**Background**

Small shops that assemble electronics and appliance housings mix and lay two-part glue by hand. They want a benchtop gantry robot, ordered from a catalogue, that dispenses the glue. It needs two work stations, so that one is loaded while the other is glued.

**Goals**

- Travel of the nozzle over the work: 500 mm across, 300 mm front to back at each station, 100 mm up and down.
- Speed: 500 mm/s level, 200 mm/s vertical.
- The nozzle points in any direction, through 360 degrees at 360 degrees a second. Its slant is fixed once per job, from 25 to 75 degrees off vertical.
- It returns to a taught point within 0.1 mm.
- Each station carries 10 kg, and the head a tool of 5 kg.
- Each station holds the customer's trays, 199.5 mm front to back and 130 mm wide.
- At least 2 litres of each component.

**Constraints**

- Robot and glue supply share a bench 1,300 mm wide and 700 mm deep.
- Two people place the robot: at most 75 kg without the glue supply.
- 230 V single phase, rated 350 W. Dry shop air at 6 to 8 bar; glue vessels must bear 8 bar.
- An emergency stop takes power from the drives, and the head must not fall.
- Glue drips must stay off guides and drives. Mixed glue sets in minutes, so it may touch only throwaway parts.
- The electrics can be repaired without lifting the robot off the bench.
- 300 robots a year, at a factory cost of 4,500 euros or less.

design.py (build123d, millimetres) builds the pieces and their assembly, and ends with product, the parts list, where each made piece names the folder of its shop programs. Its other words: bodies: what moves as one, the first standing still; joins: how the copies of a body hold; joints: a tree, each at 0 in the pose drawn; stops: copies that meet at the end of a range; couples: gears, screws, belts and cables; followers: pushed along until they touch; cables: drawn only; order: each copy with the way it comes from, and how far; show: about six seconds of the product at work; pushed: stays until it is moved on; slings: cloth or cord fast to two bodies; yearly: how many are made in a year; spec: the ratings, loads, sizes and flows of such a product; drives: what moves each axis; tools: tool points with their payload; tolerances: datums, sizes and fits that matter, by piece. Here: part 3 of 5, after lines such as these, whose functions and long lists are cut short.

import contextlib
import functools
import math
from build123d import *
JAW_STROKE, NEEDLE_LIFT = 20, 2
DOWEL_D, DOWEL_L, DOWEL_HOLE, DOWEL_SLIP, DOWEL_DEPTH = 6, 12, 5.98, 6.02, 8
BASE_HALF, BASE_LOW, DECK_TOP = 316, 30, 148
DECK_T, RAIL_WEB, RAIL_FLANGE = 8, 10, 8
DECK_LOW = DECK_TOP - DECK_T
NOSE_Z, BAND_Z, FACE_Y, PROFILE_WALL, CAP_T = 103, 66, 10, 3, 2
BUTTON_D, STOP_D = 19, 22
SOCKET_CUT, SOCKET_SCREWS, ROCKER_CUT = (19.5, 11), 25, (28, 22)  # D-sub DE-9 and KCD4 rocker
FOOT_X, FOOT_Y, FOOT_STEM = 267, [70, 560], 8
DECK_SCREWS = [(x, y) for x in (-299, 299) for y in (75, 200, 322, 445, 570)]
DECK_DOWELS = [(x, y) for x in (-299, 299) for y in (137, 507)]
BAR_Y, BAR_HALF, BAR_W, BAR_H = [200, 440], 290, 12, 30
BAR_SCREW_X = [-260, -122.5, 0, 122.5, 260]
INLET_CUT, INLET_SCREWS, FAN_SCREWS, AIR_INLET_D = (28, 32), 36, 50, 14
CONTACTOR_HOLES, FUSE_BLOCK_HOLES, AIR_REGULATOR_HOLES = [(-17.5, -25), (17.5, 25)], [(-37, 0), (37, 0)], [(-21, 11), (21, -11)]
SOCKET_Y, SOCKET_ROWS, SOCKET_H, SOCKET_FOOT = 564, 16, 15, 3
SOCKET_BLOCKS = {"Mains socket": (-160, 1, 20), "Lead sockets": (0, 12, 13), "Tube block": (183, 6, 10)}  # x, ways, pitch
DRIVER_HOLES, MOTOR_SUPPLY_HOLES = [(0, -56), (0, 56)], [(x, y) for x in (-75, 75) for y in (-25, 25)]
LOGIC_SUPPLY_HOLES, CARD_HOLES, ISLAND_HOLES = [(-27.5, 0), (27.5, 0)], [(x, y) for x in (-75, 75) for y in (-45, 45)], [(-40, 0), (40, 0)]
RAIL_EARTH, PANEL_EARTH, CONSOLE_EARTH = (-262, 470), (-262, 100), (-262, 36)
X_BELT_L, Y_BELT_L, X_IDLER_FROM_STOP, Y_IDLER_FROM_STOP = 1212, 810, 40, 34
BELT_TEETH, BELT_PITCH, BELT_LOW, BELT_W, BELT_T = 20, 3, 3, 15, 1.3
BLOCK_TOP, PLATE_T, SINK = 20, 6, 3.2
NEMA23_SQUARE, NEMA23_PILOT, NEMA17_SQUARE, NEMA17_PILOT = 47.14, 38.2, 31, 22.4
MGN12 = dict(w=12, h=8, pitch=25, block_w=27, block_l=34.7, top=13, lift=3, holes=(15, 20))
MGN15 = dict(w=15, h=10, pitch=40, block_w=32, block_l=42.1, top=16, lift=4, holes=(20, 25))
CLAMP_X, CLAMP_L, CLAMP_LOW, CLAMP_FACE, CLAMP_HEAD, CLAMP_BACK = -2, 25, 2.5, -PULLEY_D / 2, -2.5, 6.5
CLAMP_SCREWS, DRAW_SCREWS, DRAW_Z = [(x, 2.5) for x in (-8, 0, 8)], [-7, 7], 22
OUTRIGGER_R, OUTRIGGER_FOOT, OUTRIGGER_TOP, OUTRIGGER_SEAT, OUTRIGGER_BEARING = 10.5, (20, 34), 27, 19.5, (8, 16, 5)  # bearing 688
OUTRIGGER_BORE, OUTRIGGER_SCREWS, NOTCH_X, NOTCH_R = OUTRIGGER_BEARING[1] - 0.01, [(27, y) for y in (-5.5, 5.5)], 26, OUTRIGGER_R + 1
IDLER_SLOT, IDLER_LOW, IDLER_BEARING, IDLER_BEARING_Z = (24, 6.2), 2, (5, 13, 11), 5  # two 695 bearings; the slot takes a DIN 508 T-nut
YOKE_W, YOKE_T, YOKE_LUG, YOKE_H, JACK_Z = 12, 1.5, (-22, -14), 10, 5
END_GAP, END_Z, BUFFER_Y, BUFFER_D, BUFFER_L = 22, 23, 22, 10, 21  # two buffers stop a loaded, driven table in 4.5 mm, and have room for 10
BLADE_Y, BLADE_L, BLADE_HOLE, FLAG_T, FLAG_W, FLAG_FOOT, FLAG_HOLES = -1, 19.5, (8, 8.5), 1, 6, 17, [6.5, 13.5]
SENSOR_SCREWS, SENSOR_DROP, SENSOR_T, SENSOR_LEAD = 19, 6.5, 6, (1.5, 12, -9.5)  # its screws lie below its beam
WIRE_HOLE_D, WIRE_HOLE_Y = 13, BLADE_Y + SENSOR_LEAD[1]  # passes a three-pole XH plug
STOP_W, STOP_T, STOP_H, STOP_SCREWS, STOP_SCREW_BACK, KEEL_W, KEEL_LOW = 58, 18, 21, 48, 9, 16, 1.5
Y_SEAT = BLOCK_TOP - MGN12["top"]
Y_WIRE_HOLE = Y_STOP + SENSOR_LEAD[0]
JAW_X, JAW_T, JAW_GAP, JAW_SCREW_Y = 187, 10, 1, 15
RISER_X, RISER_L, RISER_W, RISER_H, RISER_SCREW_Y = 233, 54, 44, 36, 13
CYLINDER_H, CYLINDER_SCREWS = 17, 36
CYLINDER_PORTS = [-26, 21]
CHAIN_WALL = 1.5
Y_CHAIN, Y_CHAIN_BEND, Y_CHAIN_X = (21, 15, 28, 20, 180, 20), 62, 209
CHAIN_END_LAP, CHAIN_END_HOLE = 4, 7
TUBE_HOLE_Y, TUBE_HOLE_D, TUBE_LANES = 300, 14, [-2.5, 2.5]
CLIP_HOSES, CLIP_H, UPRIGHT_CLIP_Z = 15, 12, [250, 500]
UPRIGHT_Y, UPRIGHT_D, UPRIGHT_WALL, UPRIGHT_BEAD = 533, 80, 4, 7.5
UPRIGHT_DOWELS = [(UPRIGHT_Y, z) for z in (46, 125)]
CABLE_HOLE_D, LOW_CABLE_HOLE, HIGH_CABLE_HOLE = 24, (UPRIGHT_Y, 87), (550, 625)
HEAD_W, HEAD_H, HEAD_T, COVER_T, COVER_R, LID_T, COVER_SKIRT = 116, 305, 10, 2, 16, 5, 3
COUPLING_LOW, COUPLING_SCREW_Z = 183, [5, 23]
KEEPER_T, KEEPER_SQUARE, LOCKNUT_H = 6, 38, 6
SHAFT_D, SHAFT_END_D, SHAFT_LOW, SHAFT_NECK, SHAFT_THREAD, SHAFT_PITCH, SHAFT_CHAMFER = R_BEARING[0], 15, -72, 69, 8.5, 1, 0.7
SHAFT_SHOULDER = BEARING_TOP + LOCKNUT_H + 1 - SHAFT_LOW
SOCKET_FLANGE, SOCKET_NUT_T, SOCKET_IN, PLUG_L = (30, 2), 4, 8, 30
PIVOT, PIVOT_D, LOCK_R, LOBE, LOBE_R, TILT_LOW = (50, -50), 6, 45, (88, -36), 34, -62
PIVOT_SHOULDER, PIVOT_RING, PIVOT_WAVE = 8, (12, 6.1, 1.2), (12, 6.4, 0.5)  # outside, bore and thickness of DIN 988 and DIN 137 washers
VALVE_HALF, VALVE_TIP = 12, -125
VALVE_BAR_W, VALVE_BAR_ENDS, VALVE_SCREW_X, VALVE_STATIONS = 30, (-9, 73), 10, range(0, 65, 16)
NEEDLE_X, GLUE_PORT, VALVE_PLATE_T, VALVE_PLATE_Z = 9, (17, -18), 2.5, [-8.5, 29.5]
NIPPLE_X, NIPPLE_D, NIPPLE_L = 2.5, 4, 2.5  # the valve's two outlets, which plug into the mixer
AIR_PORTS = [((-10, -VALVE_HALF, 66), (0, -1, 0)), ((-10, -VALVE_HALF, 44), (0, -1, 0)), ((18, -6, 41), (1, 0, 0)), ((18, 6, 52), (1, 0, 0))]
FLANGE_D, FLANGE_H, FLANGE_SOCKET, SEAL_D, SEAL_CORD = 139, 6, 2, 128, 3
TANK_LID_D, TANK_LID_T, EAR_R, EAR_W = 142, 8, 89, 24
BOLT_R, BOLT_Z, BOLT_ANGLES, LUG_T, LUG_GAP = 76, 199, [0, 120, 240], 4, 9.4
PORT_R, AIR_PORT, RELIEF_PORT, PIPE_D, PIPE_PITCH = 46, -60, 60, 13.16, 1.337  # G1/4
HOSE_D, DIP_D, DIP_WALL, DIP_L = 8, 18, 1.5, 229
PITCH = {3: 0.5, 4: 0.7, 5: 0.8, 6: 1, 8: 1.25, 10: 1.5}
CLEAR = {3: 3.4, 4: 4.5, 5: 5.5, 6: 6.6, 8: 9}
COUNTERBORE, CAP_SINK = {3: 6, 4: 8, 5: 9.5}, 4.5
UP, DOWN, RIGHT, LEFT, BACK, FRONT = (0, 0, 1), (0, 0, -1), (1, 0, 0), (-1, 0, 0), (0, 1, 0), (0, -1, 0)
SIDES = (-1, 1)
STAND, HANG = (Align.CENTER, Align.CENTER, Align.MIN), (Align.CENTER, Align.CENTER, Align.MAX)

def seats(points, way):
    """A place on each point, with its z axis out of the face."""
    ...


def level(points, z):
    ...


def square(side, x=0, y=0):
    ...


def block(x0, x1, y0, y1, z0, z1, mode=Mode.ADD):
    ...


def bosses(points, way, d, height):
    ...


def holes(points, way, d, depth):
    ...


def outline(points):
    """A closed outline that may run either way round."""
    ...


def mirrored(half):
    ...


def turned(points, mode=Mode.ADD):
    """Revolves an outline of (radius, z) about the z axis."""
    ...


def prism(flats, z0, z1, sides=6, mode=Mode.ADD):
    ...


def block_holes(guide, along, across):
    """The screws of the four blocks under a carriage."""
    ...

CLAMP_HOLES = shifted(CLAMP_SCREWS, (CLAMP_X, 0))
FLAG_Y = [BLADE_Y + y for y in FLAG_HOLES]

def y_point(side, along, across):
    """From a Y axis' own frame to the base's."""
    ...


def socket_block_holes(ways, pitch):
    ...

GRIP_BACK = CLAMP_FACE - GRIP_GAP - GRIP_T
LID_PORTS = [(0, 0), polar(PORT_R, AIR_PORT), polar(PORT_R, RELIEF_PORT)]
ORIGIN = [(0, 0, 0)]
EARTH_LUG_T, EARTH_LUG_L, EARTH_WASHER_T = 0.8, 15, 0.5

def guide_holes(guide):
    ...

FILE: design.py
def make_rocker_case():
    """KCD4; two barbs catch behind the panel."""
    with BuildPart() as case:
        Box(31, 25, 2.5, align=STAND)
        with BuildSketch():
            RectangleRounded(ROCKER_CUT[0] - 0.2, ROCKER_CUT[1] - 0.2, 2.2)
        extrude(amount=-20)
        block(-12.7, 12.7, -7, 7, -19, 0, Mode.SUBTRACT)
        with BuildSketch(Plane.XZ):
            for side in SIDES:
                outline([(side * 13.5, -PROFILE_WALL), (side * 14.5, -PROFILE_WALL), (side * 13.5, -PROFILE_WALL - 6)])
        extrude(amount=4, both=True)
        block(-10.5, 10.5, -8, 8, 1, 2.5, Mode.SUBTRACT)
        with Locations(*[(x, y, -20) for x in (-6, 6) for y in (-5, 5)]):
            Box(6.3, 0.8, 8, align=HANG)
    return case.part


def make_rocker():
    with BuildPart() as rocker:
        with BuildSketch(Plane.XZ):
            outline([(-10.3, 1), (10.3, 1), (10.3, 3), (0, 3.8), (-10.3, 7)])
        extrude(amount=7.8, both=True)
    return rocker.part


def make_socket_shell():
    """DE-9 socket, fitted from behind; its flange's front is z = 0."""
    with BuildPart() as shell:
        with BuildSketch():
            RectangleRounded(31, 12.5, 1)
        extrude(amount=-3.5)
        block(-9, 9, -5, 5, -10, 0)
        extrude(socket_face(0.5), 6)
        extrude(socket_face(0), 6, mode=Mode.SUBTRACT)
        holes([(a * SOCKET_SCREWS / 2, 0, 0) for a in SIDES], UP, 3, 3.5)
    return shell.part


def socket_face(grow):
    with BuildSketch(mode=Mode.PRIVATE) as face:
        outline(mirrored([(7.2 + grow, -3.6 - grow), (8.4 + grow, 3.6 + grow)]))
        fillet(face.vertices(), 1.8 + grow)
    return face.sketch


def make_socket_insert():
    with BuildPart() as insert:
        extrude(socket_face(0), 6)
        holes([(2.77 * k, 1.42, 6) for k in range(-2, 3)] + [(2.77 * (k + 0.5), -1.42, 6) for k in range(-2, 2)], UP, 1.2, 4)
    return insert.part


def make_mains_inlet():
    """IEC 60320 C14 with fuse drawer and filter."""
    with BuildPart() as inlet:
        with BuildSketch():
            RectangleRounded(44, 35, 4)
        extrude(amount=3)
        with BuildSketch():
            RectangleRounded(INLET_CUT[0] - 0.4, INLET_CUT[1] - 0.4, 2)
        extrude(amount=-42)
        block(-12, 12, -4, 13, -14, 3, Mode.SUBTRACT)
        block(-11, 11, -13, -7, 2, 3, Mode.SUBTRACT)
        with Locations((-7, 3, -14), (7, 3, -14), (0, 7, -14)):
            Box(2, 4, 13, align=STAND)
        holes([(a * INLET_SCREWS / 2, 0, 3) for a in SIDES], UP, CLEAR[3], 3)
    return inlet.part


def make_fan():
    with BuildPart() as fan:
        with BuildSketch():
            RectangleRounded(60, 60, 4)
            Circle(28.5, mode=Mode.SUBTRACT)
        extrude(amount=15)
        Cylinder(13, 14, align=STAND)
        with PolarLocations(20, 4, 45):
            Box(19, 3, 2, align=STAND)
        with Locations((0, 0, 8)), PolarLocations(19, 7):
            Box(16, 13, 1, rotation=(35, 0, 0))
        holes(level(square(FAN_SCREWS), 15), UP, 4, 15)
    return fan.part


def make_air_inlet():
    with BuildPart() as inlet:
        prism(17, 0, 6)
        bosses(ORIGIN, UP, 13, 14)
        bosses(ORIGIN, DOWN, AIR_INLET_D, 18)
        holes([(0, 0, 14)], UP, 8, 32)
    return inlet.part


def make_driver():
    """DM542 case, with its fins and two plug-in terminal blocks."""
    with BuildPart() as driver:
        Box(75.5, 118, 3, align=STAND)
        Box(75.5, 102, 26, align=STAND)
        with Locations((-10, 0, 26)), GridLocations(8, 0, 7, 1):
            Box(2, 102, 8, align=STAND)
        for y, length in ((-25, 26), (25, 32)):
            block(24, 36, y - length / 2, y + length / 2, 26, 38)
        holes(level(DRIVER_HOLES, 3), UP, CLEAR[4], 3)
    return driver.part


def make_supply(length, width, hole_at, m):
    """Enclosed supply, 30 high, with a covered terminal strip at the -x end."""
    with BuildPart() as supply:
        Box(length, width, 30, align=STAND)
        block(-length / 2, 14 - length / 2, 8 - width / 2, width / 2 - 8, 18, 28, Mode.SUBTRACT)
        with Locations((7 - length / 2, 0, 18)), GridLocations(0, 9.5, 1, 8):
            Box(14, 1.2, 10, align=STAND)
        with Locations((8, 0, 30)), GridLocations(8, 0, int(length / 12), 1):
            Box(3, width - 30, 2, mode=Mode.SUBTRACT)
        holes(level(hole_at, 0), DOWN, m, 5)
    return supply.part


def make_motion_card():
    with BuildPart() as card:
        Box(160, 100, 2, align=STAND)
        Box(138, 100, 22, align=STAND)
        with Locations((0, 42, 22)), GridLocations(26, 0, 5, 1):
            Box(20, 9, 10, align=STAND)
        with Locations((0, -42, 22)), GridLocations(26, 0, 5, 1):
            Box(14, 7, 10, align=STAND)
        block(56, 65, -18, 18, 22, 32)
        holes(level(CARD_HOLES, 2), UP, CLEAR[4], 2)
    return card.part


CONTACTOR_STEP, CONTACTOR_ROW, CONTACTOR_POLES = 40, 16.5, [-15, -5, 5, 15]


def make_contactor():
    """Mini contactor, 45 x 58 x 57, with a row of finger-safe terminals on either step."""
    with BuildPart() as contactor:
        Box(45, 58, 3, align=STAND)
        Box(45, 42, CONTACTOR_STEP, align=STAND)
        Box(45, 24, 57, align=STAND)
        holes([(x, a * CONTACTOR_ROW, CONTACTOR_STEP) for x in CONTACTOR_POLES for a in SIDES], UP, 6, 2)
        holes(level(CONTACTOR_HOLES, 3), UP, CLEAR[4], 3)
    return contactor.part


FUSE_TOP, FUSE_WAYS = 30, [(x, 7) for x in (-26, -14, -4, 6, 16, 26)]


def make_fuse_block():
    """One inlet, and a fuse and a terminal for each driver."""
    with BuildPart() as fuses:
        Box(84, 24, 3, align=STAND)
        Box(64, 24, FUSE_TOP, align=STAND)
        for x, _ in FUSE_WAYS[1:]:
            block(x - 2, x + 2, -11, 0, FUSE_TOP, FUSE_TOP + 6)
        holes(level(FUSE_WAYS, FUSE_TOP), UP, 5, 2)
        holes(level(FUSE_BLOCK_HOLES, 3), UP, CLEAR[4], 3)
    return fuses.part


def make_socket_block(name, tube=0):
    """Each way joins a socket in the front row, for the tray, to one in the rear row, for the frame: keyed for a plug, or a push-in port for a tube."""
    _, ways, pitch = SOCKET_BLOCKS[name]
    with BuildPart() as sockets:
        Box(ways * pitch + 20, SOCKET_ROWS + 12, SOCKET_FOOT, align=STAND)
        Box(ways * pitch, SOCKET_ROWS + 12, SOCKET_H, align=STAND)
        with Locations((0, 0, SOCKET_H)), GridLocations(pitch, SOCKET_ROWS, ways, 2):
            if tube:
                Cylinder(tube / 2, 3, align=HANG, mode=Mode.SUBTRACT)
            else:
                Box(pitch - 3, 7, 3, align=HANG, mode=Mode.SUBTRACT)
                Box(2, 10, 3, align=(Align.MIN, Align.CENTER, Align.MAX), mode=Mode.SUBTRACT)
        holes(level(socket_block_holes(ways, pitch), SOCKET_FOOT), UP, CLEAR[4], SOCKET_FOOT)
    return sockets.part


def make_head_socket():
    """Its flange seats on z = 0."""
    with BuildPart() as socket:
        bosses(ORIGIN, UP, *SOCKET_FLANGE)
        bosses(ORIGIN, DOWN, CABLE_HOLE_D, HEAD_T + SOCKET_IN)
        bosses(ORIGIN, UP, 20, SOCKET_FLANGE[1] + 8)
    return socket.part


def make_head_plug():
    """Its coupling ring screws onto the socket."""
    with BuildPart() as plug:
        turned([(10, 0), (13.5, 0), (13.5, 12), (12, 13), (12, PLUG_L), (0, PLUG_L), (0, 8), (10, 8)])
    return plug.part


REGULATOR_PORT = (25, 12)  # reach and height


def make_air_regulator():
    """Air passes from +x to -x."""
    reach, height = REGULATOR_PORT
    with BuildPart() as regulator:
        Box(2 * reach, 32, 3, align=STAND)
        Box(30, 30, 32, align=STAND)
        bosses(ORIGIN, UP, 24, 55)
        bosses([(-reach, 0, height)], RIGHT, 13, 2 * reach)
        for side in SIDES:
            holes([(side * reach, 0, height)], (side, 0, 0), HOSE_D, 3)
        holes(level(AIR_REGULATOR_HOLES, 3), UP, CLEAR[4], 3)
    return regulator.part


VALVE_PITCH = 21


def make_valve_island():
    """Three 5/2 solenoid valves on one manifold; the push-in ports look up."""
    with BuildPart() as island:
        Box(90, 50, 4, align=STAND)
        Box(68, 50, 18, align=STAND)
        for k in (-1, 0, 1):
            x = k * VALVE_PITCH
            block(x - 9, x + 9, -28, 28, 18, 40)
            block(x - 8, x + 8, -58, -28, 20, 44)
            bosses([(x, y, 40) for y in (-8, 8)], UP, 10, 8)
            holes([(x, y, 48) for y in (-8, 8)], UP, 4, 8)
        bosses([(0, 25, 9)], BACK, 14, 14)
        holes([(0, 39, 9)], BACK, 8, 14)
        holes(level(ISLAND_HOLES, 4), UP, CLEAR[4], 4)
    return island.part


# ======================================================================================== Air and glue
def knurled(origin, way, d, length, ribs, groove):
    with BuildSketch(Plane(origin, z_dir=way), mode=Mode.PRIVATE) as section:
        Circle(d / 2)
        with PolarLocations(d / 2 + 0.4 * groove, ribs):
            Circle(groove, mode=Mode.SUBTRACT)
    extrude(section.sketch, length)


def make_elbow(thread, body, height, reach, tube, ribs=0, throttle=False):
    """Elbow on its port at z = 0; the tube leaves toward +x. A compression elbow has a ribbed nut, a speed controller a needle with its locknut."""
    with BuildPart() as elbow:
        bosses(ORIGIN, DOWN, thread, 4)
        prism(body - 1.5, 0, 3)
        bosses(ORIGIN, UP, body - 2, height)
        bosses([(2 - body / 2, 0, height)], RIGHT, body - 1, reach + body / 2 - 4)
        if ribs:
            knurled((reach * 0.45, 0, height), RIGHT, body + 1, reach * 0.4, ribs, 1)
        else:
            bosses([(reach * 0.45, 0, height)], RIGHT, body + 0.5, reach * 0.4)
        if throttle:
            bosses([(0, 0, height)], UP, 4, 11)
            prism(7, height + 5, height + 7)
            knurled((0, 0, height + 10), UP, 6, 3, 12, 0.5)
        bosses([(reach - 1, 0, height)], RIGHT, body - 1, 1)
        bosses([(0, 0, height)], RIGHT, tube + 2, reach)
        holes([(reach, 0, height)], RIGHT, tube, reach * 0.6)
        holes([(reach, 0, height)], RIGHT, thread / 2, reach + 1)
        holes([(0, 0, -4)], DOWN, thread / 2 - 0.2, height + 4)
    return elbow.part


AIR_ELBOW, GLUE_ELBOW = (5, 9.5, 9, 17, 4), (9.73, 14, 12, 23, 8)  # M5 and G1/8


def make_y_union():
    """One tube in from -x, two out; it lies on z = 0."""
    with BuildPart() as union:
        bosses([(-17, 0, 5)], RIGHT, 9.6, 13)
        bosses([(4, y, 5) for y in (-4.6, 4.6)], RIGHT, 9.6, 14)
        block(-5, 5, -6, 6, 0, 9)
        holes([(-17, 0, 5)], LEFT, 4, 11)
        holes([(18, y, 5) for y in (-4.6, 4.6)], RIGHT, 4, 11)
        holes([(0, 0, 9)], UP, 3.2, 9)
    return union.part


def make_cylinder_body():
    """TN10 x 20 twin-rod cylinder; its origin is the middle of the body, and the rods leave toward -x."""
    with BuildPart() as body:
        Box(66, 42, CYLINDER_H)
        for y in (-9, 9):
            holes([(-33, y, 0)], LEFT, 6.05, 20)
            holes([(14, y, 0)], RIGHT, 10.05, JAW_STROKE + 8)
        with Locations(*[(0, y, CYLINDER_H / 2) for y in (-14, 14)]):
            Box(66, 3, 3, mode=Mode.SUBTRACT)
        holes([(a * CYLINDER_SCREWS / 2, 0, CYLINDER_H / 2) for a in SIDES], UP, CLEAR[3], CYLINDER_H)
        holes([(x, -21, 0) for x in CYLINDER_PORTS], FRONT, 5, 5)
    return body.part


def make_cylinder_rods():
    with BuildPart() as rods:
        front = JAW_X - RISER_X
        block(front, front + 8, -20, 20, -7.5, 7.5)
        bosses([(front + 8, y, 0) for y in (-9, 9)], RIGHT, 6, 6 - front - 8)
        bosses([(6, y, 0) for y in (-9, 9)], RIGHT, 10, 8)
        holes([(front, a * JAW_SCREW_Y, 0) for a in SIDES], LEFT, 4, 8)
    return rods.part


def make_valve_cylinders():
    """The valve's frame has its origin on the pivot and z toward the stroke screws."""
    with BuildPart() as cylinders:
        with BuildSketch(Plane.XY.offset(32)):
            with Locations((-NEEDLE_X, 0), (NEEDLE_X, 0)):
                RectangleRounded(18, 2 * VALVE_HALF, 2)
        extrude(amount=41)
        with Locations(*[(a * NEEDLE_X + x, b * VALVE_HALF, 32) for a in SIDES for b in SIDES for x in (-5.8, 5.8)]):
            Box(1.2, 1.6, 41, align=STAND, mode=Mode.SUBTRACT)
        for x in (-NEEDLE_X, NEEDLE_X):
            holes([(x, 0, 32)], DOWN, 3.05, 20)
            holes([(x, 0, 50)], DOWN, 12.05, 6 + NEEDLE_LIFT)
            holes([(x, 0, 73)], UP, 5, 15)
        for point, way in AIR_PORTS:
            holes([point], way, 5, 4.5)
    return cylinders.part


def make_stroke_screw():
    with BuildPart() as screw:
        bosses(ORIGIN, DOWN, 5, 15)
        bosses(ORIGIN, UP, 5, 11)
        prism(8, 0, 3)
        knurled((0, 0, 10), UP, 12, 6, 14, 0.8)
    return screw.part


def make_valve_body():
    """Holds the needles' packings; the windows show a leak."""
    with BuildPart() as body:
        block(-18, 18, -VALVE_HALF, VALVE_HALF, VALVE_PLATE_Z[0] + VALVE_PLATE_T, VALVE_PLATE_Z[1])
        chamfer(body.edges().filter_by(Axis.Z), 1.5)
        for x in (-NEEDLE_X, NEEDLE_X):
            block(x - 5, x + 5, -VALVE_HALF, 4, 6, 24, Mode.SUBTRACT)
        holes([(x, 0, 32) for x in (-NEEDLE_X, NEEDLE_X)], UP, 3.05, 38)
        holes([(a * VALVE_SCREW_X, VALVE_HALF, 0) for a in SIDES], BACK, 4, 9)
    return body.part


def make_valve_plate():
    """Holds the packings in, at either end of the body."""
    with BuildPart() as plate:
        with BuildSketch():
            RectangleRounded(36, 2 * VALVE_HALF, 1.5)
        extrude(amount=VALVE_PLATE_T)
        holes([(x, 0, 0) for x in (-NEEDLE_X, NEEDLE_X)], DOWN, 3.05, VALVE_PLATE_T)
    return plate.part

def make_valve_chambers():
    with BuildPart() as chambers:
        with BuildSketch(Plane.XY.offset(-38)):
            with Locations((-NEEDLE_X, 0), (NEEDLE_X, 0)):
                RectangleRounded(18, 2 * VALVE_HALF, 2)
        extrude(amount=38 + VALVE_PLATE_Z[0])
        block(-18, 18, -VALVE_HALF, 0.6 - VALVE_HALF, -27.5, -26.7, Mode.SUBTRACT)
        for side in SIDES:
            port = (side * GLUE_PORT[0], -VALVE_HALF, GLUE_PORT[1])
            bosses([port], BACK, 13, 18)
            holes([port], FRONT, GLUE_ELBOW[0], 5)
            holes([port], FRONT, 4, 14)
            holes([(side * (GLUE_PORT[0] + 1), 0, GLUE_PORT[1])], (side, 0, 0), 3.6, 8)
            holes([(side * NEEDLE_X, 0, -6)], UP, 3.05, 10)
            holes([(side * NEEDLE_X, 0, -12)], UP, 7, 22)
            holes([(side * NEEDLE_X, 0, -38)], DOWN, 2, 5)
    return chambers.part


def make_needle():
    """Piston and needle; the cone shuts the seat."""
    with BuildPart() as needle:
        turned([(0, -35.5), (0.25, -35.5), (1.5, -33), (1.5, 50), (6, 50), (6, 56), (0, 56)])
    return needle.part


def make_valve_nose():
    """Brings both streams, still apart, into the mixer by two nipples."""
    with BuildPart() as nose:
        block(-18, 18, -VALVE_HALF, VALVE_HALF, -53, -38)
        chamfer(nose.edges().filter_by(Axis.Z), 1.5)
        bosses([(0, 0, -53)], DOWN, 18, 10)
        bosses([(a * NIPPLE_X, 0, -63) for a in SIDES], DOWN, NIPPLE_D, NIPPLE_L)
        bosses([(x, -VALVE_HALF, -46) for x in (-10, 10)], FRONT, 7, 1.5)
        holes([(x, -VALVE_HALF - 1.5, -46) for x in (-10, 10)], FRONT, 3, 2)
        for side in SIDES:
            holes([(side * NEEDLE_X, 0, -38)], UP, 3, 8)
            holes([(side * (NEEDLE_X + 1), 0, -44)], (side, 0, 0), 2.8, 8.5)
            holes([(side * NIPPLE_X, 0, -63 - NIPPLE_L)], DOWN, 2.6, 21 + NIPPLE_L)
    return nose.part


def make_mixer():
    """Static mixer with an inlet for each nipple; the streams meet 9 mm in. Its elements are left out"""
    with BuildPart() as mixer:
        turned([(0.6, VALVE_TIP), (1.6, VALVE_TIP), (2.6, -108), (3, -86), (4, -76), (4, -67), (7.5, -67), (7.5, -63), (0, -63),
                (0, -72), (2.4, -72), (1.8, -108)])
        holes([(a * NIPPLE_X, 0, -63) for a in SIDES], UP, NIPPLE_D, NIPPLE_L + 0.5)
        holes([(a * 1.8, 0, -63) for a in SIDES], UP, 2.4, 9.5)
    return mixer.part


def make_mixer_nut():
    with BuildPart() as nut:
        knurled((0, 0, -69), UP, 23, 12, 18, 0.9)
        holes([(0, 0, -57)], UP, 18, 10)
        holes([(0, 0, -57)], UP, 8.4, 12)
    return nut.part


def make_swing_bolt():
    """DIN 444 LB M8 x 75, threaded to the eye."""
    with BuildPart() as bolt:
        bosses([(-4.5, 0, 0)], RIGHT, 18, 9)
        bosses(ORIGIN, UP, 8, 75)
        holes([(4.5, 0, 0)], RIGHT, 8.1, 9)
    return bolt.part


PIN_GRIP = LUG_GAP + 2 * LUG_T + 0.3


def make_clevis_pin():
    with BuildPart() as pin:
        turned([(0, 2.5), (6, 2.5), (6, 0), (4, 0), (4, -PIN_GRIP), (3, -PIN_GRIP), (3, -PIN_GRIP - 0.75), (4, -PIN_GRIP - 0.75), (4, -PIN_GRIP - 3),
                (0, -PIN_GRIP - 3)])
    return pin.part


def make_eye_nut():
    """DIN 582 M8."""
    with BuildPart() as nut:
        with Locations((0, 0, 27)):
            Torus(14, 4, rotation=(90, 0, 0))
        turned([(0, 0), (10, 0), (10, 4), (7.5, 8), (7.5, 15), (0, 15)])
        holes(ORIGIN, DOWN, 8, 24)
    return nut.part


def pipe_stud(bore, height):
    """G1/4 stud and hexagon of a fitting that stands on z = 0."""
    bosses(ORIGIN, DOWN, PIPE_D, 7)
    prism(15, 0, 6)
    holes([(0, 0, height)], UP, bore, height + 7)


def make_regulator():
    """The gauge looks toward -y, the knob toward -x."""
    with BuildPart() as body:
        block(-15, 15, -15, 15, 9, 51)
        fillet(body.edges().filter_by(Axis.Z), 4)
        bosses(ORIGIN, UP, 14, 9)
        bosses([(0, 0, 30)], LEFT, 34, 22)
        bosses([(0, 0, 30)], LEFT, 27, 28)
        bosses([(0, 0, 30)], FRONT, 14, 22)
        holes([(-28, 0, 30)], LEFT, 8, 12)
        holes([(0, -22, 30)], FRONT, GLUE_ELBOW[0], 7)
        holes([(0, -22, 30)], FRONT, 3, 22)
        pipe_stud(6, 51)
        holes([(0, 0, 51)], UP, PIPE_D, 8)
    return body.part


def make_regulator_ring():
    with BuildPart() as ring:
        turned([(13.5, 0), (19, 0), (19, 4), (17.5, 6), (13.5, 6)])
    return ring.part


def make_regulator_knob():
    with BuildPart() as knob:
        turned([(0, -4), (4, -4), (4, 6), (13.5, 6), (13.5, 33), (11.5, 36), (0, 36)])
        with Locations((0, 0, 12)), PolarLocations(14.2, 12):
            Cylinder(1.6, 24, align=STAND, mode=Mode.SUBTRACT)
    return knob.part


def make_gauge():
    with BuildPart() as gauge:
        turned([(0, 0), (17, 0), (20, 3), (20, 17), (21, 17), (21, 23), (18.5, 23), (18.5, 19), (0.8, 19), (0.8, 21.5), (0, 21.5)])
        bosses(ORIGIN, DOWN, GLUE_ELBOW[0], 6)
    return gauge.part


def make_gauge_dial():
    with BuildPart() as dial:
        Cylinder(18.5, 1, align=STAND)
        holes(ORIGIN, DOWN, 2.4, 1)
        with Locations((0, 0, 1)), PolarLocations(15, 11, -45, 270, endpoint=True):
            Box(4, 0.6, 0.6, mode=Mode.SUBTRACT)
    return dial.part


def make_gauge_hand():
    with BuildPart() as hand:
        with BuildSketch():
            outline([(-7, -1.3), (14, -0.3), (14, 0.3), (-7, 1.3)])
            Circle(2.4)
            Circle(0.8, mode=Mode.SUBTRACT)
        extrude(amount=1)
    return hand.part


def make_air_cock():
    """Mini ball valve; its stem looks toward -y."""
    with BuildPart() as cock:
        prism(16, 0, 21)
        bosses([(0, 0, 10)], FRONT, 9, 12)
        bosses([(0, 0, 10)], FRONT, 5, 18)
        pipe_stud(6, 21)
        holes([(0, 0, 21)], UP, PIPE_D, 8)
    return cock.part


def make_cock_lever():
    with BuildPart() as lever:
        with BuildSketch(Plane.XZ.offset(12)):
            with Locations((-13, 10)):
                SlotOverall(37, 10.5)
            with Locations((0, 10)):
                Circle(2.48, mode=Mode.SUBTRACT)
        extrude(amount=6)
    return lever.part


def make_push_in():
    with BuildPart() as fitting:
        bosses(ORIGIN, UP, 14, 15)
        pipe_stud(6, 15)
        holes([(0, 0, 15)], UP, HOSE_D, 12)
    return fitting.part


def make_push_in_collar():
    with BuildPart() as collar:
        turned([(4, 15), (5.5, 15), (5.5, 16.5), (7, 16.5), (7, 18.5), (4, 18.5)])
    return collar.part


def make_relief_valve():
    with BuildPart() as valve:
        bosses(ORIGIN, UP, 12, 17)
        pipe_stud(5, 6)
    return valve.part


def make_relief_cap():
    with BuildPart() as cap:
        turned([(0, 17), (6, 17), (6, 8), (8.5, 8), (8.5, 17), (7.5, 18), (7.5, 26), (2, 27), (2, 31), (0, 31)])
        with Locations((-4, 0, 25)):
            Torus(7, 0.7, rotation=(90, 0, 20))
    return cap.part


# ======================================================================================== What each piece is
ALLOY, PROFILE, SHEET, PHENOLIC, STAINLESS = "aluminium 6061-T6", "aluminium 6063-T6", "aluminium 5052-H32", "phenolic laminate", "stainless steel 304"
SILVER, WHITE, ORANGE, POLISHED = "#dcdfe8 paint", "#e6e8ef paint", "#b9552e plastic", "chrome"  # polished or ground steel, not plated
BLACK, RED, BLUE = "#17181c plastic", "#d8291f plastic", "#2a5cc4 plastic"
PIECES = {}


def made(material, finish, *names):
    for name in names:
        PIECES[name] = {"folder": name.lower().replace(" ", "_"), "material": material, "finish": finish}


def bought(name, what, material=None, finish=None, **more):
    PIECES[name] = {"bought": what, **({"material": material} if material else {}), **({"finish": finish} if finish else {}), **more}


def thread(male, d, points, way, depth, pitch=None):
    """Threads that start at each point and run against the way."""
    return [{"male": male, "d": d, "pitch": pitch or PITCH[d], "from": list(p), "to": [a - depth * b for a, b in zip(p, way)]} for p in points]


made(PROFILE, SILVER, "Left side rail", "Right side rail", "Front profile", "Left upright", "Right upright", "Beam", "X cover", "Y cover")
made(PROFILE, "aluminium", "X carriage", "Y bed", "Y saddle")
made(SHEET, SILVER, "Nose cap", "Upright cap", "Y end plate", "Head lid", "Head floor")
made(SHEET, WHITE, "Head cover")
made(ALLOY, SILVER, "Deck", "Beam end cap")
made(ALLOY, "aluminium", "Table", "Head plate", "Tool plate", "Tool cap", "Tilt plate", "Valve bar")
made(ALLOY, "aluminium", "Deck bar", "Belt clamp", "Belt grip", "Pulley bracket", "Stop block", "Z slide", "Z switch block", "Z motor mount", "Spindle housing")
made(ALLOY, "aluminium", "R switch plate")
made("aluminium 7075-T6", "aluminium", "Idler yoke")
made("steel C45", "steel", "Bearing spacer", "Inner spacer")
made("galvanised steel DX51D", "zinc steel", "Tray", "Chain bracket")
made("steel DC01", WHITE, "Rear panel")
made(STAINLESS, "stainless steel", "Home flag", "R flag", "R stop ring", "Bearing cap", "Dip tube")
made(STAINLESS, POLISHED, "Tank shell", "Tank floor", "Tank flange", "Tank lug", "Tank lid")
made(PHENOLIC, ORANGE, "Fixture base", "Near nest wall", "Far nest wall", "Stop wall", "Clamp plate", "Riser")
made("alloy steel 42CrMo4", "blackened steel", "Idler bush")
made("hardened shaft steel", POLISHED, "R shaft")
made("FR4", "green", "Interface board")
PIECES["R shaft"]["threads"] = thread(True, SHAFT_D, [(0, 0, SHAFT_SHOULDER)], UP, SHAFT_THREAD, SHAFT_PITCH)
PIECES["Tank lid"]["threads"] = thread(False, PIPE_D, level(LID_PORTS, TANK_LID_T), UP, TANK_LID_T, PIPE_PITCH)

for axis_name, size, guide_size in (("X", "MGN15C", MGN15), ("Y", "MGN12C", MGN12), ("Z", "MGN12C", MGN12)):
    what = f"profile rail size {guide_size['w']} with two {size} blocks, {axis_name} axis"
    bought(f"{axis_name} rail", what, "bearing steel 100Cr6", "steel")
    bought(f"{axis_name} block", what, "bearing steel 100Cr6", "steel", threads=thread(False, 3, level(guide_holes(guide_size), guide_size["top"]), UP, 4))
BELT_MOTOR_L, Z_MOTOR_L, BRAKE_L = 76, 54, 32
BELT_MOTOR = "stepper motor NEMA 23, 57 x 76, 2 N m, 3 A, shaft 8 x 33"
Z_MOTOR = "stepper motor NEMA 23, 57 x 54, 1.2 N m, 3 A, with 24 V 5 W spring brake 1.5 N m"
R_MOTOR = "stepper motor NEMA 17, 42 x 40, 0.45 N m, 1.5 A"
bought("Belt motor", BELT_MOTOR, "steel C45", BLACK, grams=850)
bought("Belt motor shaft", BELT_MOTOR, "steel C45", "steel", grams=250)
bought("Z motor", Z_MOTOR, "steel C45", BLACK, grams=900)
bought("Z motor shaft", Z_MOTOR, "steel C45", "steel", grams=170)
bought("R motor", R_MOTOR, "steel C45", BLACK, grams=230, threads=thread(False, 3, level(square(NEMA17_SQUARE), 0), UP, 4.5))
bought("R motor shaft", R_MOTOR, "steel C45", "steel", grams=55)
bought("Belt pulley", "pulley HTD 3M, 20 teeth, bore 8", ALLOY, "aluminium", threads=thread(False, 4, [(0, -9, -3)], FRONT, 5))
IDLER_NAME = "toothed idler HTD 3M, 20 teeth, on two 695 ball bearings"
bought("Idler", IDLER_NAME, ALLOY, "aluminium")
bought("Idler bearing inner", IDLER_NAME, "bearing steel 100Cr6", "steel")
bought("Idler bearing outer", IDLER_NAME, "bearing steel 100Cr6", "steel")
bought("Idler nut", "T-slot nut DIN 508, M5 x 6", "steel C45", "blackened steel", threads=thread(False, 5, [(0, 0, 4)], UP, 8))
bought("R motor pulley", "pulley GT2, 20 teeth, bore 5", ALLOY, "aluminium", threads=thread(False, 3, [(0, -8, -3.5)], FRONT, 5.5))
bought("R shaft pulley", "pulley GT2, 60 teeth, bore 20", ALLOY, "aluminium", threads=thread(False, 4, [(0, -16, -3.5)], FRONT, 6))
bought("X belt", f"endless toothed belt HTD 3M, 3 mm pitch, {X_BELT_L} long, 15 mm wide, steel cord", "TPU", "black rubber")
bought("Y belt", f"endless toothed belt HTD 3M, 3 mm pitch, {Y_BELT_L} long, 15 mm wide, steel cord", "TPU", "black rubber")
bought("R belt", "toothed belt GT2, 188 mm, 6 mm wide", "rubber CR", "black rubber")
bought("Ball screw", "ball screw 12 x 10 with flange nut", "bearing steel 100Cr6", "steel", threads=thread(True, 8, [(0, 0, 29)], UP, 7, 1))
bought("Ball nut", "ball screw 12 x 10 with flange nut", "bearing steel 100Cr6", "steel")
bought("Screw support", "FK08 support unit with paired angular-contact bearings", "steel C45", "blackened steel")
bought("Support core", "FK08 support unit with paired angular-contact bearings", "bearing steel 100Cr6", "steel",
       threads=thread(False, 8, [(0, 0, 19.5)], UP, 5.2, 1))
bought("Coupling", "jaw coupling 20 x 30, bores 6 and 8", ALLOY, "aluminium", threads=thread(False, 4, [(0, -10, z) for z in COUPLING_SCREW_Z], FRONT, 6))
for ring_name in ("R bearing inner", "R bearing outer"):
    bought(ring_name, "sealed angular-contact ball bearing 7004, 20 x 42 x 12, ground flush for pairing", "bearing steel 100Cr6", "steel")
bought("R circlip", "circlip DIN 471, 20 x 1.2", "spring steel", "blackened steel", flexible=True)
bought("R locknut, thread lock", "locknut KM4 M20x1", "steel C45", "steel", threads=thread(False, SHAFT_D, ORIGIN, DOWN, LOCKNUT_H, SHAFT_PITCH))
bought("Home switch", "slotted optical home switch, 24 V PNP", "PBT-GF30", BLACK)
bought("Buffer", "polyurethane buffer 10 x 21, 90 Shore A, on a steel base with M3 stud", "TPU", "black rubber", threads=thread(True, 3, ORIGIN, UP, 5))
bought("Z buffer pad", "self-adhesive polyurethane pad 40 x 8 x 8, 90 Shore A", "TPU", "black rubber")
bought("Foot", "levelling foot 54 mm, M8", STAINLESS, POLISHED, grams=100, threads=thread(True, FOOT_STEM, [(0, 0, 44)], UP, 25))
for name, what in {"Pulley bearing inner": "BEARING 688", "Pulley bearing outer": "BEARING 688", "Inlet nut": "ISO10511 M3", "Small clinch nut": "CLINCH M3",
                   "Foot nut": "ISO4032 M8", "Dowel": "ISO2338 6x12", "Table dowel": "ISO2338 6x16", "Standoff": "STANDOFF M3x10",
                   "Clinch nut": "CLINCH M4", "Earth stud": "STUD M4x12", "Earth nut": "ISO4032 M4", "Air inlet nut": "ISO4035 M14x1",
                   "Pin clip": "DIN6799 6", "Tilt wave washer": "DIN137 M6"}.items():
    bought(name, what)
bought("Earth lock washer", "serrated lock washer DIN 6798 A 4.3", "spring steel", "zinc steel")
bought("Earth lug", "crimp ring lug for M4 and 1.5 mm2", "copper", "zinc steel")
bought("Tilt pivot screw", f"shoulder screw, shoulder {PIVOT_D} x {PIVOT_SHOULDER}, thread M5 x 8", STAINLESS, "stainless steel",
       threads=thread(True, 5, ORIGIN, UP, 8))
bought("Tilt support ring", "support ring DIN 988, 6 x 12 x 1.2", "spring steel", "zinc steel")
GROMMETS = {"Base grommet": (CABLE_HOLE_D, RAIL_WEB + UPRIGHT_WALL, CABLE_HOLE_D - 3, [0]), "Upright grommet": (CABLE_HOLE_D, UPRIGHT_WALL, CABLE_HOLE_D - 3, [0]),
            "Wire grommet": (WIRE_HOLE_D, DECK_T, 2.5, [0]), "Tube grommet": (TUBE_HOLE_D, DECK_T, 4, TUBE_LANES)}
for name, (hole, length, bore, lanes) in GROMMETS.items():
    bought(name, f"rubber grommet for a hole of {hole} mm, {length} long, bore {len(lanes)} x {bore}", "rubber EPDM", "black rubber")
bought("Lid seal", f"ORING {SEAL_D}x{SEAL_CORD}", "silicone")
bought("Hose clip", "twin clip for two 8 mm hoses", "PA6", "#e7e6dc plastic")
bought("Cable tie", "cable tie 2.5 x 100", "PA6", "#e7e6dc plastic", flexible=True)
X_CHAIN_NAME, Y_CHAIN_NAME = "drag chain 14 x 47, R40, with strain-relief end brackets", "drag chain 12 x 18, R28, with end brackets"
Z_CHAIN_NAME = "drag chain 7 x 10, R18, with strain-relief end brackets"
bought("X drag chain", X_CHAIN_NAME, "PA6", BLACK, flexible=True)
bought("X chain anchor", X_CHAIN_NAME, "PA6", BLACK)
bought("X chain end", X_CHAIN_NAME, "PA6", BLACK)
bought("Y drag chain", Y_CHAIN_NAME, "PA6", BLACK, flexible=True)
bought("Y chain end", Y_CHAIN_NAME, "PA6", BLACK)
bought("Z drag chain", Z_CHAIN_NAME, "PA6", BLACK, flexible=True)
bought("Z chain end", Z_CHAIN_NAME, "PA6", BLACK)

bought("Push button", "metal push button 19 mm, two make contacts, 24 V 2 A", STAINLESS, POLISHED, grams=20, threads=thread(True, BUTTON_D, ORIGIN, UP, 14, 1))
bought("Button nut", "panel nut M19x1", "brass C360", "steel", threads=thread(False, BUTTON_D, [(0, 0, 3)], UP, 3, 1))
bought("Stop button", "emergency stop button 22 mm, break contact 5 A", "PA6", BLACK, threads=thread(True, STOP_D, ORIGIN, UP, 14, 1))
bought("Stop button cap", "emergency stop button 22 mm, break contact 5 A", "PA6", RED)
bought("Stop button nut", "slotted panel nut M22x1", "PA6", BLACK, threads=thread(False, STOP_D, [(0, 0, 5)], UP, 5, 1))
bought("Mains switch", "rocker switch KCD4, two-pole, 250 V 16 A", "PA6", BLACK)
bought("Mains switch rocker", "rocker switch KCD4, two-pole, 250 V 16 A", "PC", RED)
bought("Pendant socket", "D-sub DE-9 socket", "steel DC01", "steel", grams=6, threads=thread(False, 3, [(a * SOCKET_SCREWS / 2, 0, 0) for a in SIDES], UP, 3.5))
bought("Pendant socket insert", "D-sub DE-9 socket", "PBT-GF30", BLUE)
bought("Mains inlet", "IEC C14 mains inlet with 4 A slow fuse and filter, 250 V", "PA6", BLACK, grams=55)
bought("Fan", "fan 60 x 15, 24 V 2 W, with threaded inserts", "PBT-GF30", BLACK, grams=35, threads=thread(False, 4, level(square(FAN_SCREWS), 0), DOWN, 15))
bought("Stepper driver", "stepper driver DM542, 20 to 50 V, 4.2 A", ALLOY, BLACK, grams=280)
bought("Motor supply", "enclosed power supply 230 V to 36 V, 350 W", SHEET, "aluminium", grams=760,
       threads=thread(False, 4, level(MOTOR_SUPPLY_HOLES, 0), DOWN, 5))
bought("Logic supply", "enclosed power supply 230 V to 24 V, 75 W", SHEET, "aluminium", grams=300,
       threads=thread(False, 3, level(LOGIC_SUPPLY_HOLES, 0), DOWN, 5))
bought("Contactor", "mini contactor, three poles of 250 V 20 A and a mirror contact, coil 24 V 3 W", "PA6", "dark grey plastic", grams=220)
bought("Fuse block", "distribution block 58 V 30 A, two poles, five ways with 5 A fuses", "PA6", BLACK, grams=70)
bought("Mains socket", "touch-proof three-pole mains plug and socket, 250 V 16 A, leading earth", "PA6", BLACK, grams=15)
bought("Lead sockets", "twelve pairs of keyed four-pole sockets on one strip, 50 V 8 A", "PA6", "green plastic", grams=70)
bought("Tube block", "six push-in unions for 4 mm tube in one block", "PBT-GF30", BLACK, grams=40)
HEAD_CONNECTOR = "circular 19-pole plug and panel socket M24x1, 50 V 5 A"
bought("Head socket", HEAD_CONNECTOR, "zinc", "steel", grams=35,
       threads=thread(True, CABLE_HOLE_D, ORIGIN, UP, HEAD_T + SOCKET_IN, 1) + thread(True, 20, [(0, 0, SOCKET_FLANGE[1] + 8)], UP, 8, 1))
bought("Head plug", HEAD_CONNECTOR, "zinc", "steel", grams=50, threads=thread(False, 20, ORIGIN, DOWN, 8, 1))
bought("Head socket nut", "panel nut M24x1", "brass C360", "steel", threads=thread(False, CABLE_HOLE_D, ORIGIN, DOWN, SOCKET_NUT_T, 1))
bought("Air regulator", "miniature air regulator with 8 mm push-in ports, locked at 5 bar", "PBT-GF30", BLACK, grams=70)
bought("Motion card", "five-axis motion controller in its case, 24 V 6 W, 16 PNP inputs, 8 PNP outputs", "steel DC01", "dark grey paint", grams=380)
bought("Valve island", "manifold with three 5/2 solenoid valves, 24 V 2.5 W each", ALLOY, "aluminium", grams=450)
bought("Air inlet", "bulkhead push-in union for 8 mm tube", "brass C360", "steel", threads=thread(True, AIR_INLET_D, ORIGIN, UP, 18, 1))

CYLINDER_NAME, VALVE_NAME = "twin-rod air cylinder TN10 x 20, two bores of 10 mm, 5 bar", "two-part dispensing valve with two outlet nipples, each needle on an air cylinder of 12 mm bore, 5 bar"
bought("Clamp cylinder", CYLINDER_NAME, ALLOY, SILVER, threads=thread(False, 5, [(x, -21, 0) for x in CYLINDER_PORTS], FRONT, 5))
bought("Clamp rods", CYLINDER_NAME, STAINLESS, "steel", threads=thread(False, 4, [(JAW_X - RISER_X, a * JAW_SCREW_Y, 0) for a in SIDES], LEFT, 8))
bought("Clamp elbow", "meter-out speed controller, elbow type, M5 for 4 mm tube", "PBT-GF30", BLACK, threads=thread(True, 5, ORIGIN, UP, 4))
bought("Air elbow", "push-in elbow M5 for 4 mm tube, grey", "PBT-GF30", "#d5d6da plastic", threads=thread(True, 5, ORIGIN, UP, 4))
bought("Glue elbow", "compression elbow G1/8 for 8 mm hose", "PP", BLUE, threads=thread(True, GLUE_ELBOW[0], ORIGIN, UP, 4, 0.907))
bought("Y union", "push-in Y union for 4 mm tube", "PBT-GF30", BLACK)
bought("Valve cylinders", VALVE_NAME, ALLOY, "#1d1e24 paint", threads=[t for at, way in AIR_PORTS for t in thread(False, 5, [at], way, 4.5)] + thread(False,
        5, [(a * NEEDLE_X, 0, 73) for a in SIDES], UP, 15))
bought("Valve stroke screw", VALVE_NAME, STAINLESS, POLISHED, threads=thread(True, 5, ORIGIN, UP, 15))
bought("Valve body", VALVE_NAME, ALLOY, "stainless steel", threads=thread(False, 4, [(a * VALVE_SCREW_X, VALVE_HALF, 0) for a in SIDES], BACK, 9))
bought("Valve plate", VALVE_NAME, ALLOY, "aluminium")
bought("Valve chambers", VALVE_NAME, ALLOY, "#1d1e24 paint", threads=thread(False, GLUE_ELBOW[0],
        [(a * GLUE_PORT[0], -VALVE_HALF, GLUE_PORT[1]) for a in SIDES], FRONT, 5, 0.907))
bought("Valve nose", VALVE_NAME, STAINLESS, "#5d5f70 paint", threads=thread(True, 18, [(0, 0, -53)], UP, 10, 1.5))
bought("Valve needle", VALVE_NAME, "stainless steel 420", "steel")
bought("Mixer", "static mixer with two separate plug-in inlets", "PP", "#e9edf0 plastic")
bought("Mixer nut", "mixer retaining nut M18x1.5", "PP", BLACK, threads=thread(False, 18, [(0, 0, -57)], UP, 9, 1.5))

REGULATOR_NAME, GAUGE_NAME = "air regulator G1/4, 0.5 to 8 bar", "pressure gauge 40 mm, G1/8, 0 to 10 bar"
PIPE_STUD = thread(True, PIPE_D, ORIGIN, UP, 7, PIPE_PITCH)
bought("Swing bolt", "swing bolt DIN 444 LB M8x75, A2", STAINLESS, POLISHED, threads=thread(True, 8, [(0, 0, 75)], UP, 60))
bought("Eye nut", "eye nut DIN 582 M8, A2", STAINLESS, POLISHED, threads=thread(False, 8, ORIGIN, DOWN, 15))
bought("Clevis pin", "grooved clevis pin 8 x 18, A2", STAINLESS, POLISHED)
bought("Regulator", REGULATOR_NAME, "zinc", "#2b2c33 paint", threads=PIPE_STUD + thread(False, PIPE_D, [(0, 0, 51)], UP, 8, PIPE_PITCH) + thread(True, 27,
        [(-28, 0, 30)], LEFT, 6, 1.5)
       + thread(False, 8, [(-28, 0, 30)], LEFT, 12) + thread(False, GLUE_ELBOW[0], [(0, -22, 30)], FRONT, 7, 0.907))
bought("Regulator ring", REGULATOR_NAME, "acetal (POM)", RED, threads=thread(False, 27, ORIGIN, DOWN, 6, 1.5))
bought("Regulator knob", REGULATOR_NAME, "acetal (POM)", BLACK, threads=thread(True, 8, [(0, 0, 6)], UP, 10))
bought("Gauge", GAUGE_NAME, STAINLESS, POLISHED, grams=55, threads=thread(True, GLUE_ELBOW[0], ORIGIN, UP, 6, 0.907))
bought("Gauge dial", GAUGE_NAME, SHEET, "white paint")
bought("Gauge hand", GAUGE_NAME, SHEET, "black paint")
bought("Air cock", "mini ball valve G1/4", "brass CW617N", "brass", threads=PIPE_STUD + thread(False, PIPE_D, [(0, 0, 21)], UP, 8, PIPE_PITCH))
bought("Air cock lever", "mini ball valve G1/4", "PA6", RED)
bought("Push-in fitting", "push-in fitting G1/4 for 8 mm hose", "brass CW617N", "brass", threads=PIPE_STUD)
bought("Push-in collar", "push-in fitting G1/4 for 8 mm hose", "acetal (POM)", BLUE)
bought("Relief valve", "relief valve G1/4, 7 bar, with pull ring", "brass CW617N", "brass", threads=PIPE_STUD + thread(True, 12, [(0, 0, 17)], UP, 10, 1))
bought("Relief valve cap", "relief valve G1/4, 7 bar, with pull ring", "PA6", "#e8431f plastic", threads=thread(False, 12, [(0, 0, 17)], UP, 9, 1))

# ======================================================================================== Where each copy stands, in the order of assembly
PLACES, BODIES, JOINS, STEPS = {}, {"frame": []}, [], [[]]
BASE = Location()


def place(name, places, body="frame"):
    """Notes copies of a piece, and gives their names."""
    places, known = places if isinstance(places, list) else [places], PLACES.setdefault(name, [])
    names = [f"{name}-{len(known) + k + 1}" for k in range(len(places))]
    known += places
    BODIES.setdefault(body, []).extend(names)
    return names


def point(frame, *xyz):
    return [round(v, 3) for v in (frame * Pos(*xyz)).position]


def toward(frame, way):
    return [round(v, 4) for v in (frame * Pos(*way)).position - frame.position]


def put(names, way=None, travel=40):
    STEPS[-1].append({"put": names, **({"from": list(way), "travel": travel} if way else {})})
    return names


def fit(name, places, way=None, body="frame", travel=40):
    return put(place(name, places, body), way, travel)


def lay(name, at, body="frame", how="wound"):
    STEPS[-1].append({"put": (names := place(name, at, body)), "in_place": how})
    return names


def screws(name, size, frame, points, way, body="frame", sunk=10):
    bought(name, size, finish="stainless steel")
    return fit(name, [frame * at for at in seats(points, way)], toward(frame, way), body, int(size.split("x")[1]) + sunk)


@contextlib.contextmanager
def group(name, way, travel):
    """What is built aside first, and goes in as one."""
    STEPS.append([])
    yield
    steps = STEPS.pop()
    STEPS[-1] += [{"group": name, "steps": steps}, {"put": ["@" + name], "from": list(way), "travel": travel}]


def facing(origin, x, z):
    return Plane(origin, x_dir=x, z_dir=z).location


def rings(name, at, inner_body, outer_body):
    return place(name + " inner", at, inner_body) + place(name + " outer", at, outer_body)


def press_nuts(frame, points, way, sheet):
    JOINS.extend([nut, sheet, "press"] for nut in fit("Small clinch nut", [frame * at for at in seats(points, way)], toward(frame, way), "carriage", 10))


def fit_dowels(frame, points, way, host, body="frame", out=DOWEL_L / 2):
    """Pressed into the host, they stand out of its face."""
    places = [frame * at * Pos(0, 0, out - DOWEL_L) for at in seats(points, way)]
    JOINS.extend([pin, host, "press"] for pin in fit("Dowel", places, toward(frame, way), body, DOWEL_L))


def fit_earth(seat, angles, sheet=None, thickness=0):
    """A toothed washer on bare metal, and a lug at each angle, on a pressed-in stud or under a screw. Gives the lugs' places."""
    up, lugs = toward(seat, UP), [seat * Pos(0, 0, EARTH_WASHER_T + k * EARTH_LUG_T) * Rot(0, 0, angle) for k, angle in enumerate(angles)]
    if sheet:
        JOINS.append([*fit("Earth stud", seat * Pos(0, 0, -thickness), toward(seat, DOWN)), sheet, "press"])
    fit("Earth lock washer", seat, up, travel=15)
    for at in lugs:
        fit("Earth lug", at, up, travel=15)
    if sheet:
        fit("Earth nut", lugs[-1] * Pos(0, 0, EARTH_LUG_T), up, travel=15)
    else:
        screws("Earth screw", "ISO7380 M4x10", lugs[-1], [(0, 0, EARTH_LUG_T)], UP)
    return lugs


def fit_hose_clip(at, body="frame"):
    fit("Hose clip", at, toward(at, UP), body)
    screws("Hose clip screw", "ISO7380 M3x16", at, [(0, 0, CLIP_H)], UP, body)


def fit_grommet(name, frame, at, way, wall, body="frame"):
    JOINS.append([*fit(name, frame * seats([at], way)[0], toward(frame, way), body, GROMMETS[name][1] + 2), wall, "press"])


def fit_guides(axis, frame, guide, across, rail_at, hole_at, screw, blocks_at, body):
    seat = BLOCK_TOP - guide["top"]
    fit(f"{axis} rail", [frame * Pos(rail_at, a * across, seat) for a in SIDES], toward(frame, UP))
    screws(f"{axis} rail screw", screw, frame, [(s, a * across, seat + guide["h"] - 4.5) for s in hole_at for a in SIDES], UP)
    for s in blocks_at:
        fit(f"{axis} block", [frame * Pos(s, a * across, seat) for a in SIDES], toward(frame, LEFT), body, s - hole_at[0] + 40)


def fit_home_switch(frame, y, z, body="frame"):
    """On a face x = 0 that looks toward +x."""
    fit("Home switch", frame * facing((0, y, z), BACK, RIGHT), toward(frame, RIGHT), body, 10)
    screws("Home switch screw", "ISO7380 M3x8", frame, [(3, y + a * SENSOR_SCREWS / 2, z - SENSOR_DROP) for a in SIDES], RIGHT, body)


def fit_stop_block(name, frame, home):
    if home:
        with group(name + " stop", UP, 30):
            fit("Stop block", frame)
            fit_home_switch(frame, BLADE_Y, END_Z)
    else:
        fit("Stop block", frame, UP)
    screws("Stop screw", "ISO4762 M4x30", frame, [(-STOP_SCREW_BACK, a * STOP_SCREWS / 2, Y_SEAT + STOP_H - CAP_SINK) for a in SIDES], UP)


def fit_chain_end(axis, seat, hole_at, body):
    end = seat * Pos(0, 0, CHAIN_WALL)
    fit(axis + " chain end", end, toward(end, UP), body, 15)
    screws("Chain end screw", "ISO7380 M3x8", end, [(-CHAIN_END_HOLE, y, 0) for y in hole_at], UP, body)


def fit_flag(frame, z, body):
    """On a face x = 0 that looks toward -x."""
    fit("Home flag", frame * facing((0, BLADE_Y, z), BACK, LEFT), toward(frame, LEFT), body, 10)
    screws("Flag screw, thread lock", "ISO7380 M3x6", frame, [(-FLAG_T, y, z) for y in FLAG_Y], LEFT, body)


JOINTS, COUPLES, DRIVES = [], [], []


def joint(name, kind, on, moves, frame, at, axis, span=None, **more):
    JOINTS.append({"name": name, "type": kind, "on": on, "moves": moves, "at": point(frame, *at), "axis": toward(frame, axis),
                   **({"range": span} if span else {}), **more})


def fit_belt_drive(name, frame, pulley_at, idler_at, jack, web, carriage, carriage_at, length, guide, along, across, body, span, motor_turn=0):
    """Motor behind the web, belt, and the carriage that is clamped to it. The jack screw (length, x of its seat) is turned until the free span
    sounds 45 Hz on X or 69 Hz on Y, which is 100 N a strand; then the axle screw is locked. The bracket leaves the motor 70 of the 200 N."""
    up, down, rotor, idler = toward(frame, UP), toward(frame, DOWN), name + " rotor", name + " idler"
    shaft, face, axle = frame * Pos(pulley_at, 0, 0), frame * Pos(pulley_at, 0, -web), frame * Pos(idler_at, 0, 0)
    with group(name + " motor", down, 110):
        motor = put(place("Belt motor", face * Rot(0, 0, motor_turn)) + place("Belt motor shaft", face, rotor))
        pulley = fit("Belt pulley", frame * Pos(pulley_at, 0, IDLER_LOW), up, rotor)
        screws("Pulley set screw, thread lock", "ISO4026 M4x5", frame, [(pulley_at, -8.5, IDLER_LOW - 3)], FRONT, rotor)
    screws("Motor screw", "ISO4762 M4x12", face, level(square(NEMA23_SQUARE), -5), DOWN)
    fit("Idler nut", axle * Pos(0, 0, -web), down)
    fit("Idler yoke", axle, up)
    fit("Idler bush", axle * Pos(0, 0, YOKE_T), up)
    wheel = put(place("Idler", axle, idler) + rings("Idler bearing", axle * Pos(0, 0, IDLER_BEARING_Z), "frame", idler), up)
    screws("Idler axle screw", "ISO7380 M5x30", axle, [(0, 0, IDLER_BEARING_Z + IDLER_BEARING[2])], UP)
    belt = lay(name[0] + " belt", axle * Pos(0, 0, BELT_LOW))  # endless, and slipped over both wheels while the idler is loose
    with group(name + " bracket", up, 30):
        bracket = fit("Pulley bracket", shaft)
        JOINS.append([put(rings("Pulley bearing", shaft * Pos(0, 0, BLOCK_TOP), rotor, "frame"), down, 25)[1], *bracket, "press"])
    screws("Pulley bracket screw", "ISO4762 M4x25", shaft, level(OUTRIGGER_SCREWS, OUTRIGGER_SEAT), UP)
    screws(name[0] + " jack screw", f"ISO4762 M4x{jack[0]}", frame, [(jack[1], 0, JACK_Z)], LEFT)
    at, seat = frame * Pos(carriage_at, 0, 0), BLOCK_TOP + PLATE_T - SINK
    clamp = fit("Belt clamp", at * Pos(CLAMP_X, 0, 0), up, body, 30)
    fit("Belt grip", at * Pos(CLAMP_X, 0, 0), up, body, 30)
    screws("Belt grip screw, thread lock", "ISO4762 M3x12", at, [(CLAMP_X + x, GRIP_BACK, DRAW_Z) for x in DRAW_SCREWS], FRONT, body, 2)
    with group(name + " carriage", up, 40):
        fit(carriage, at, None, body)
        fit_flag(at * Pos(-length / 2, 0, 0), END_Z, body)
        for end in SIDES:
            fit("Buffer", [at * facing((end * length / 2, a * BUFFER_Y, END_Z), BACK, (end, 0, 0)) for a in SIDES], toward(frame, (end, 0, 0)), body, 8)
    screws("Block screw, thread lock", "ISO4762 M3x6", at, level(block_holes(guide, along, across), seat), UP, body)
    screws("Belt clamp screw, thread lock", "ISO4762 M3x10", at, level(CLAMP_HOLES, seat), UP, body)
    joint(name, "slide", "frame", body, at, (0, 0, BLOCK_TOP), RIGHT, span)
    joint(rotor, "hinge", "frame", rotor, face, (0, 0, 0), UP)
    joint(idler, "hinge", "frame", idler, axle, (0, 0, IDLER_BEARING_Z + IDLER_BEARING[2] / 2), UP)
    COUPLES.append({"follows": rotor, "drive": name, "ratio": 360 / (BELT_TEETH * BELT_PITCH), "between": [pulley[0], clamp[0]], "belt": belt[0]})
    COUPLES.append({"follows": idler, "drive": rotor, "between": [wheel[0], pulley[0]], "belt": belt[0]})
    DRIVES.append({"joint": name, "by": motor, "rated": 90, "peak": 180, "speed": 500})


# ---- Deck and side rails
fit("Deck", Pos(0, 0, DECK_LOW))
fit("Deck bar", [Pos(0, y, DECK_LOW) for y in BAR_Y], DOWN)
for side, name in zip(SIDES, ("Left side rail", "Right side rail")):
    with group(name.lower(), DOWN, 40):
        [rail] = fit(name, BASE)
        fit_dowels(BASE, [(x, y, DECK_LOW) for x, y in DECK_DOWELS if x * side > 0], UP, rail)
        fit_dowels(BASE, [(side * BASE_HALF, y, z) for y, z in UPRIGHT_DOWELS], (side, 0, 0), rail, out=UPRIGHT_WALL + 1)
        if side * RAIL_EARTH[0] > 0:
            [RAIL_LUG] = fit_earth(Pos(*RAIL_EARTH, BASE_LOW + RAIL_FLANGE), [135])
screws("Deck screw", "ISO10642 M5x16", BASE, level(DECK_SCREWS + [(x, y) for x in BAR_SCREW_X for y in BAR_Y], DECK_TOP), UP)
for side, rail in zip(SIDES, ("Left side rail-1", "Right side rail-1")):
    fit_grommet("Base grommet", BASE, (side * (BASE_HALF - RAIL_WEB), *LOW_CABLE_HOLE), (-side, 0, 0), rail)
    fit_grommet("Wire grommet", BASE, (*y_point(side, Y_WIRE_HOLE, WIRE_HOLE_Y), DECK_TOP), UP, "Deck-1")
    fit_grommet("Tube grommet", BASE, (side * Y_CHAIN_X, TUBE_HOLE_Y, DECK_TOP), UP, "Deck-1")

# ---- Y axes
Y_AXES = [("Y1", -1, "left table"), ("Y2", 1, "right table")]
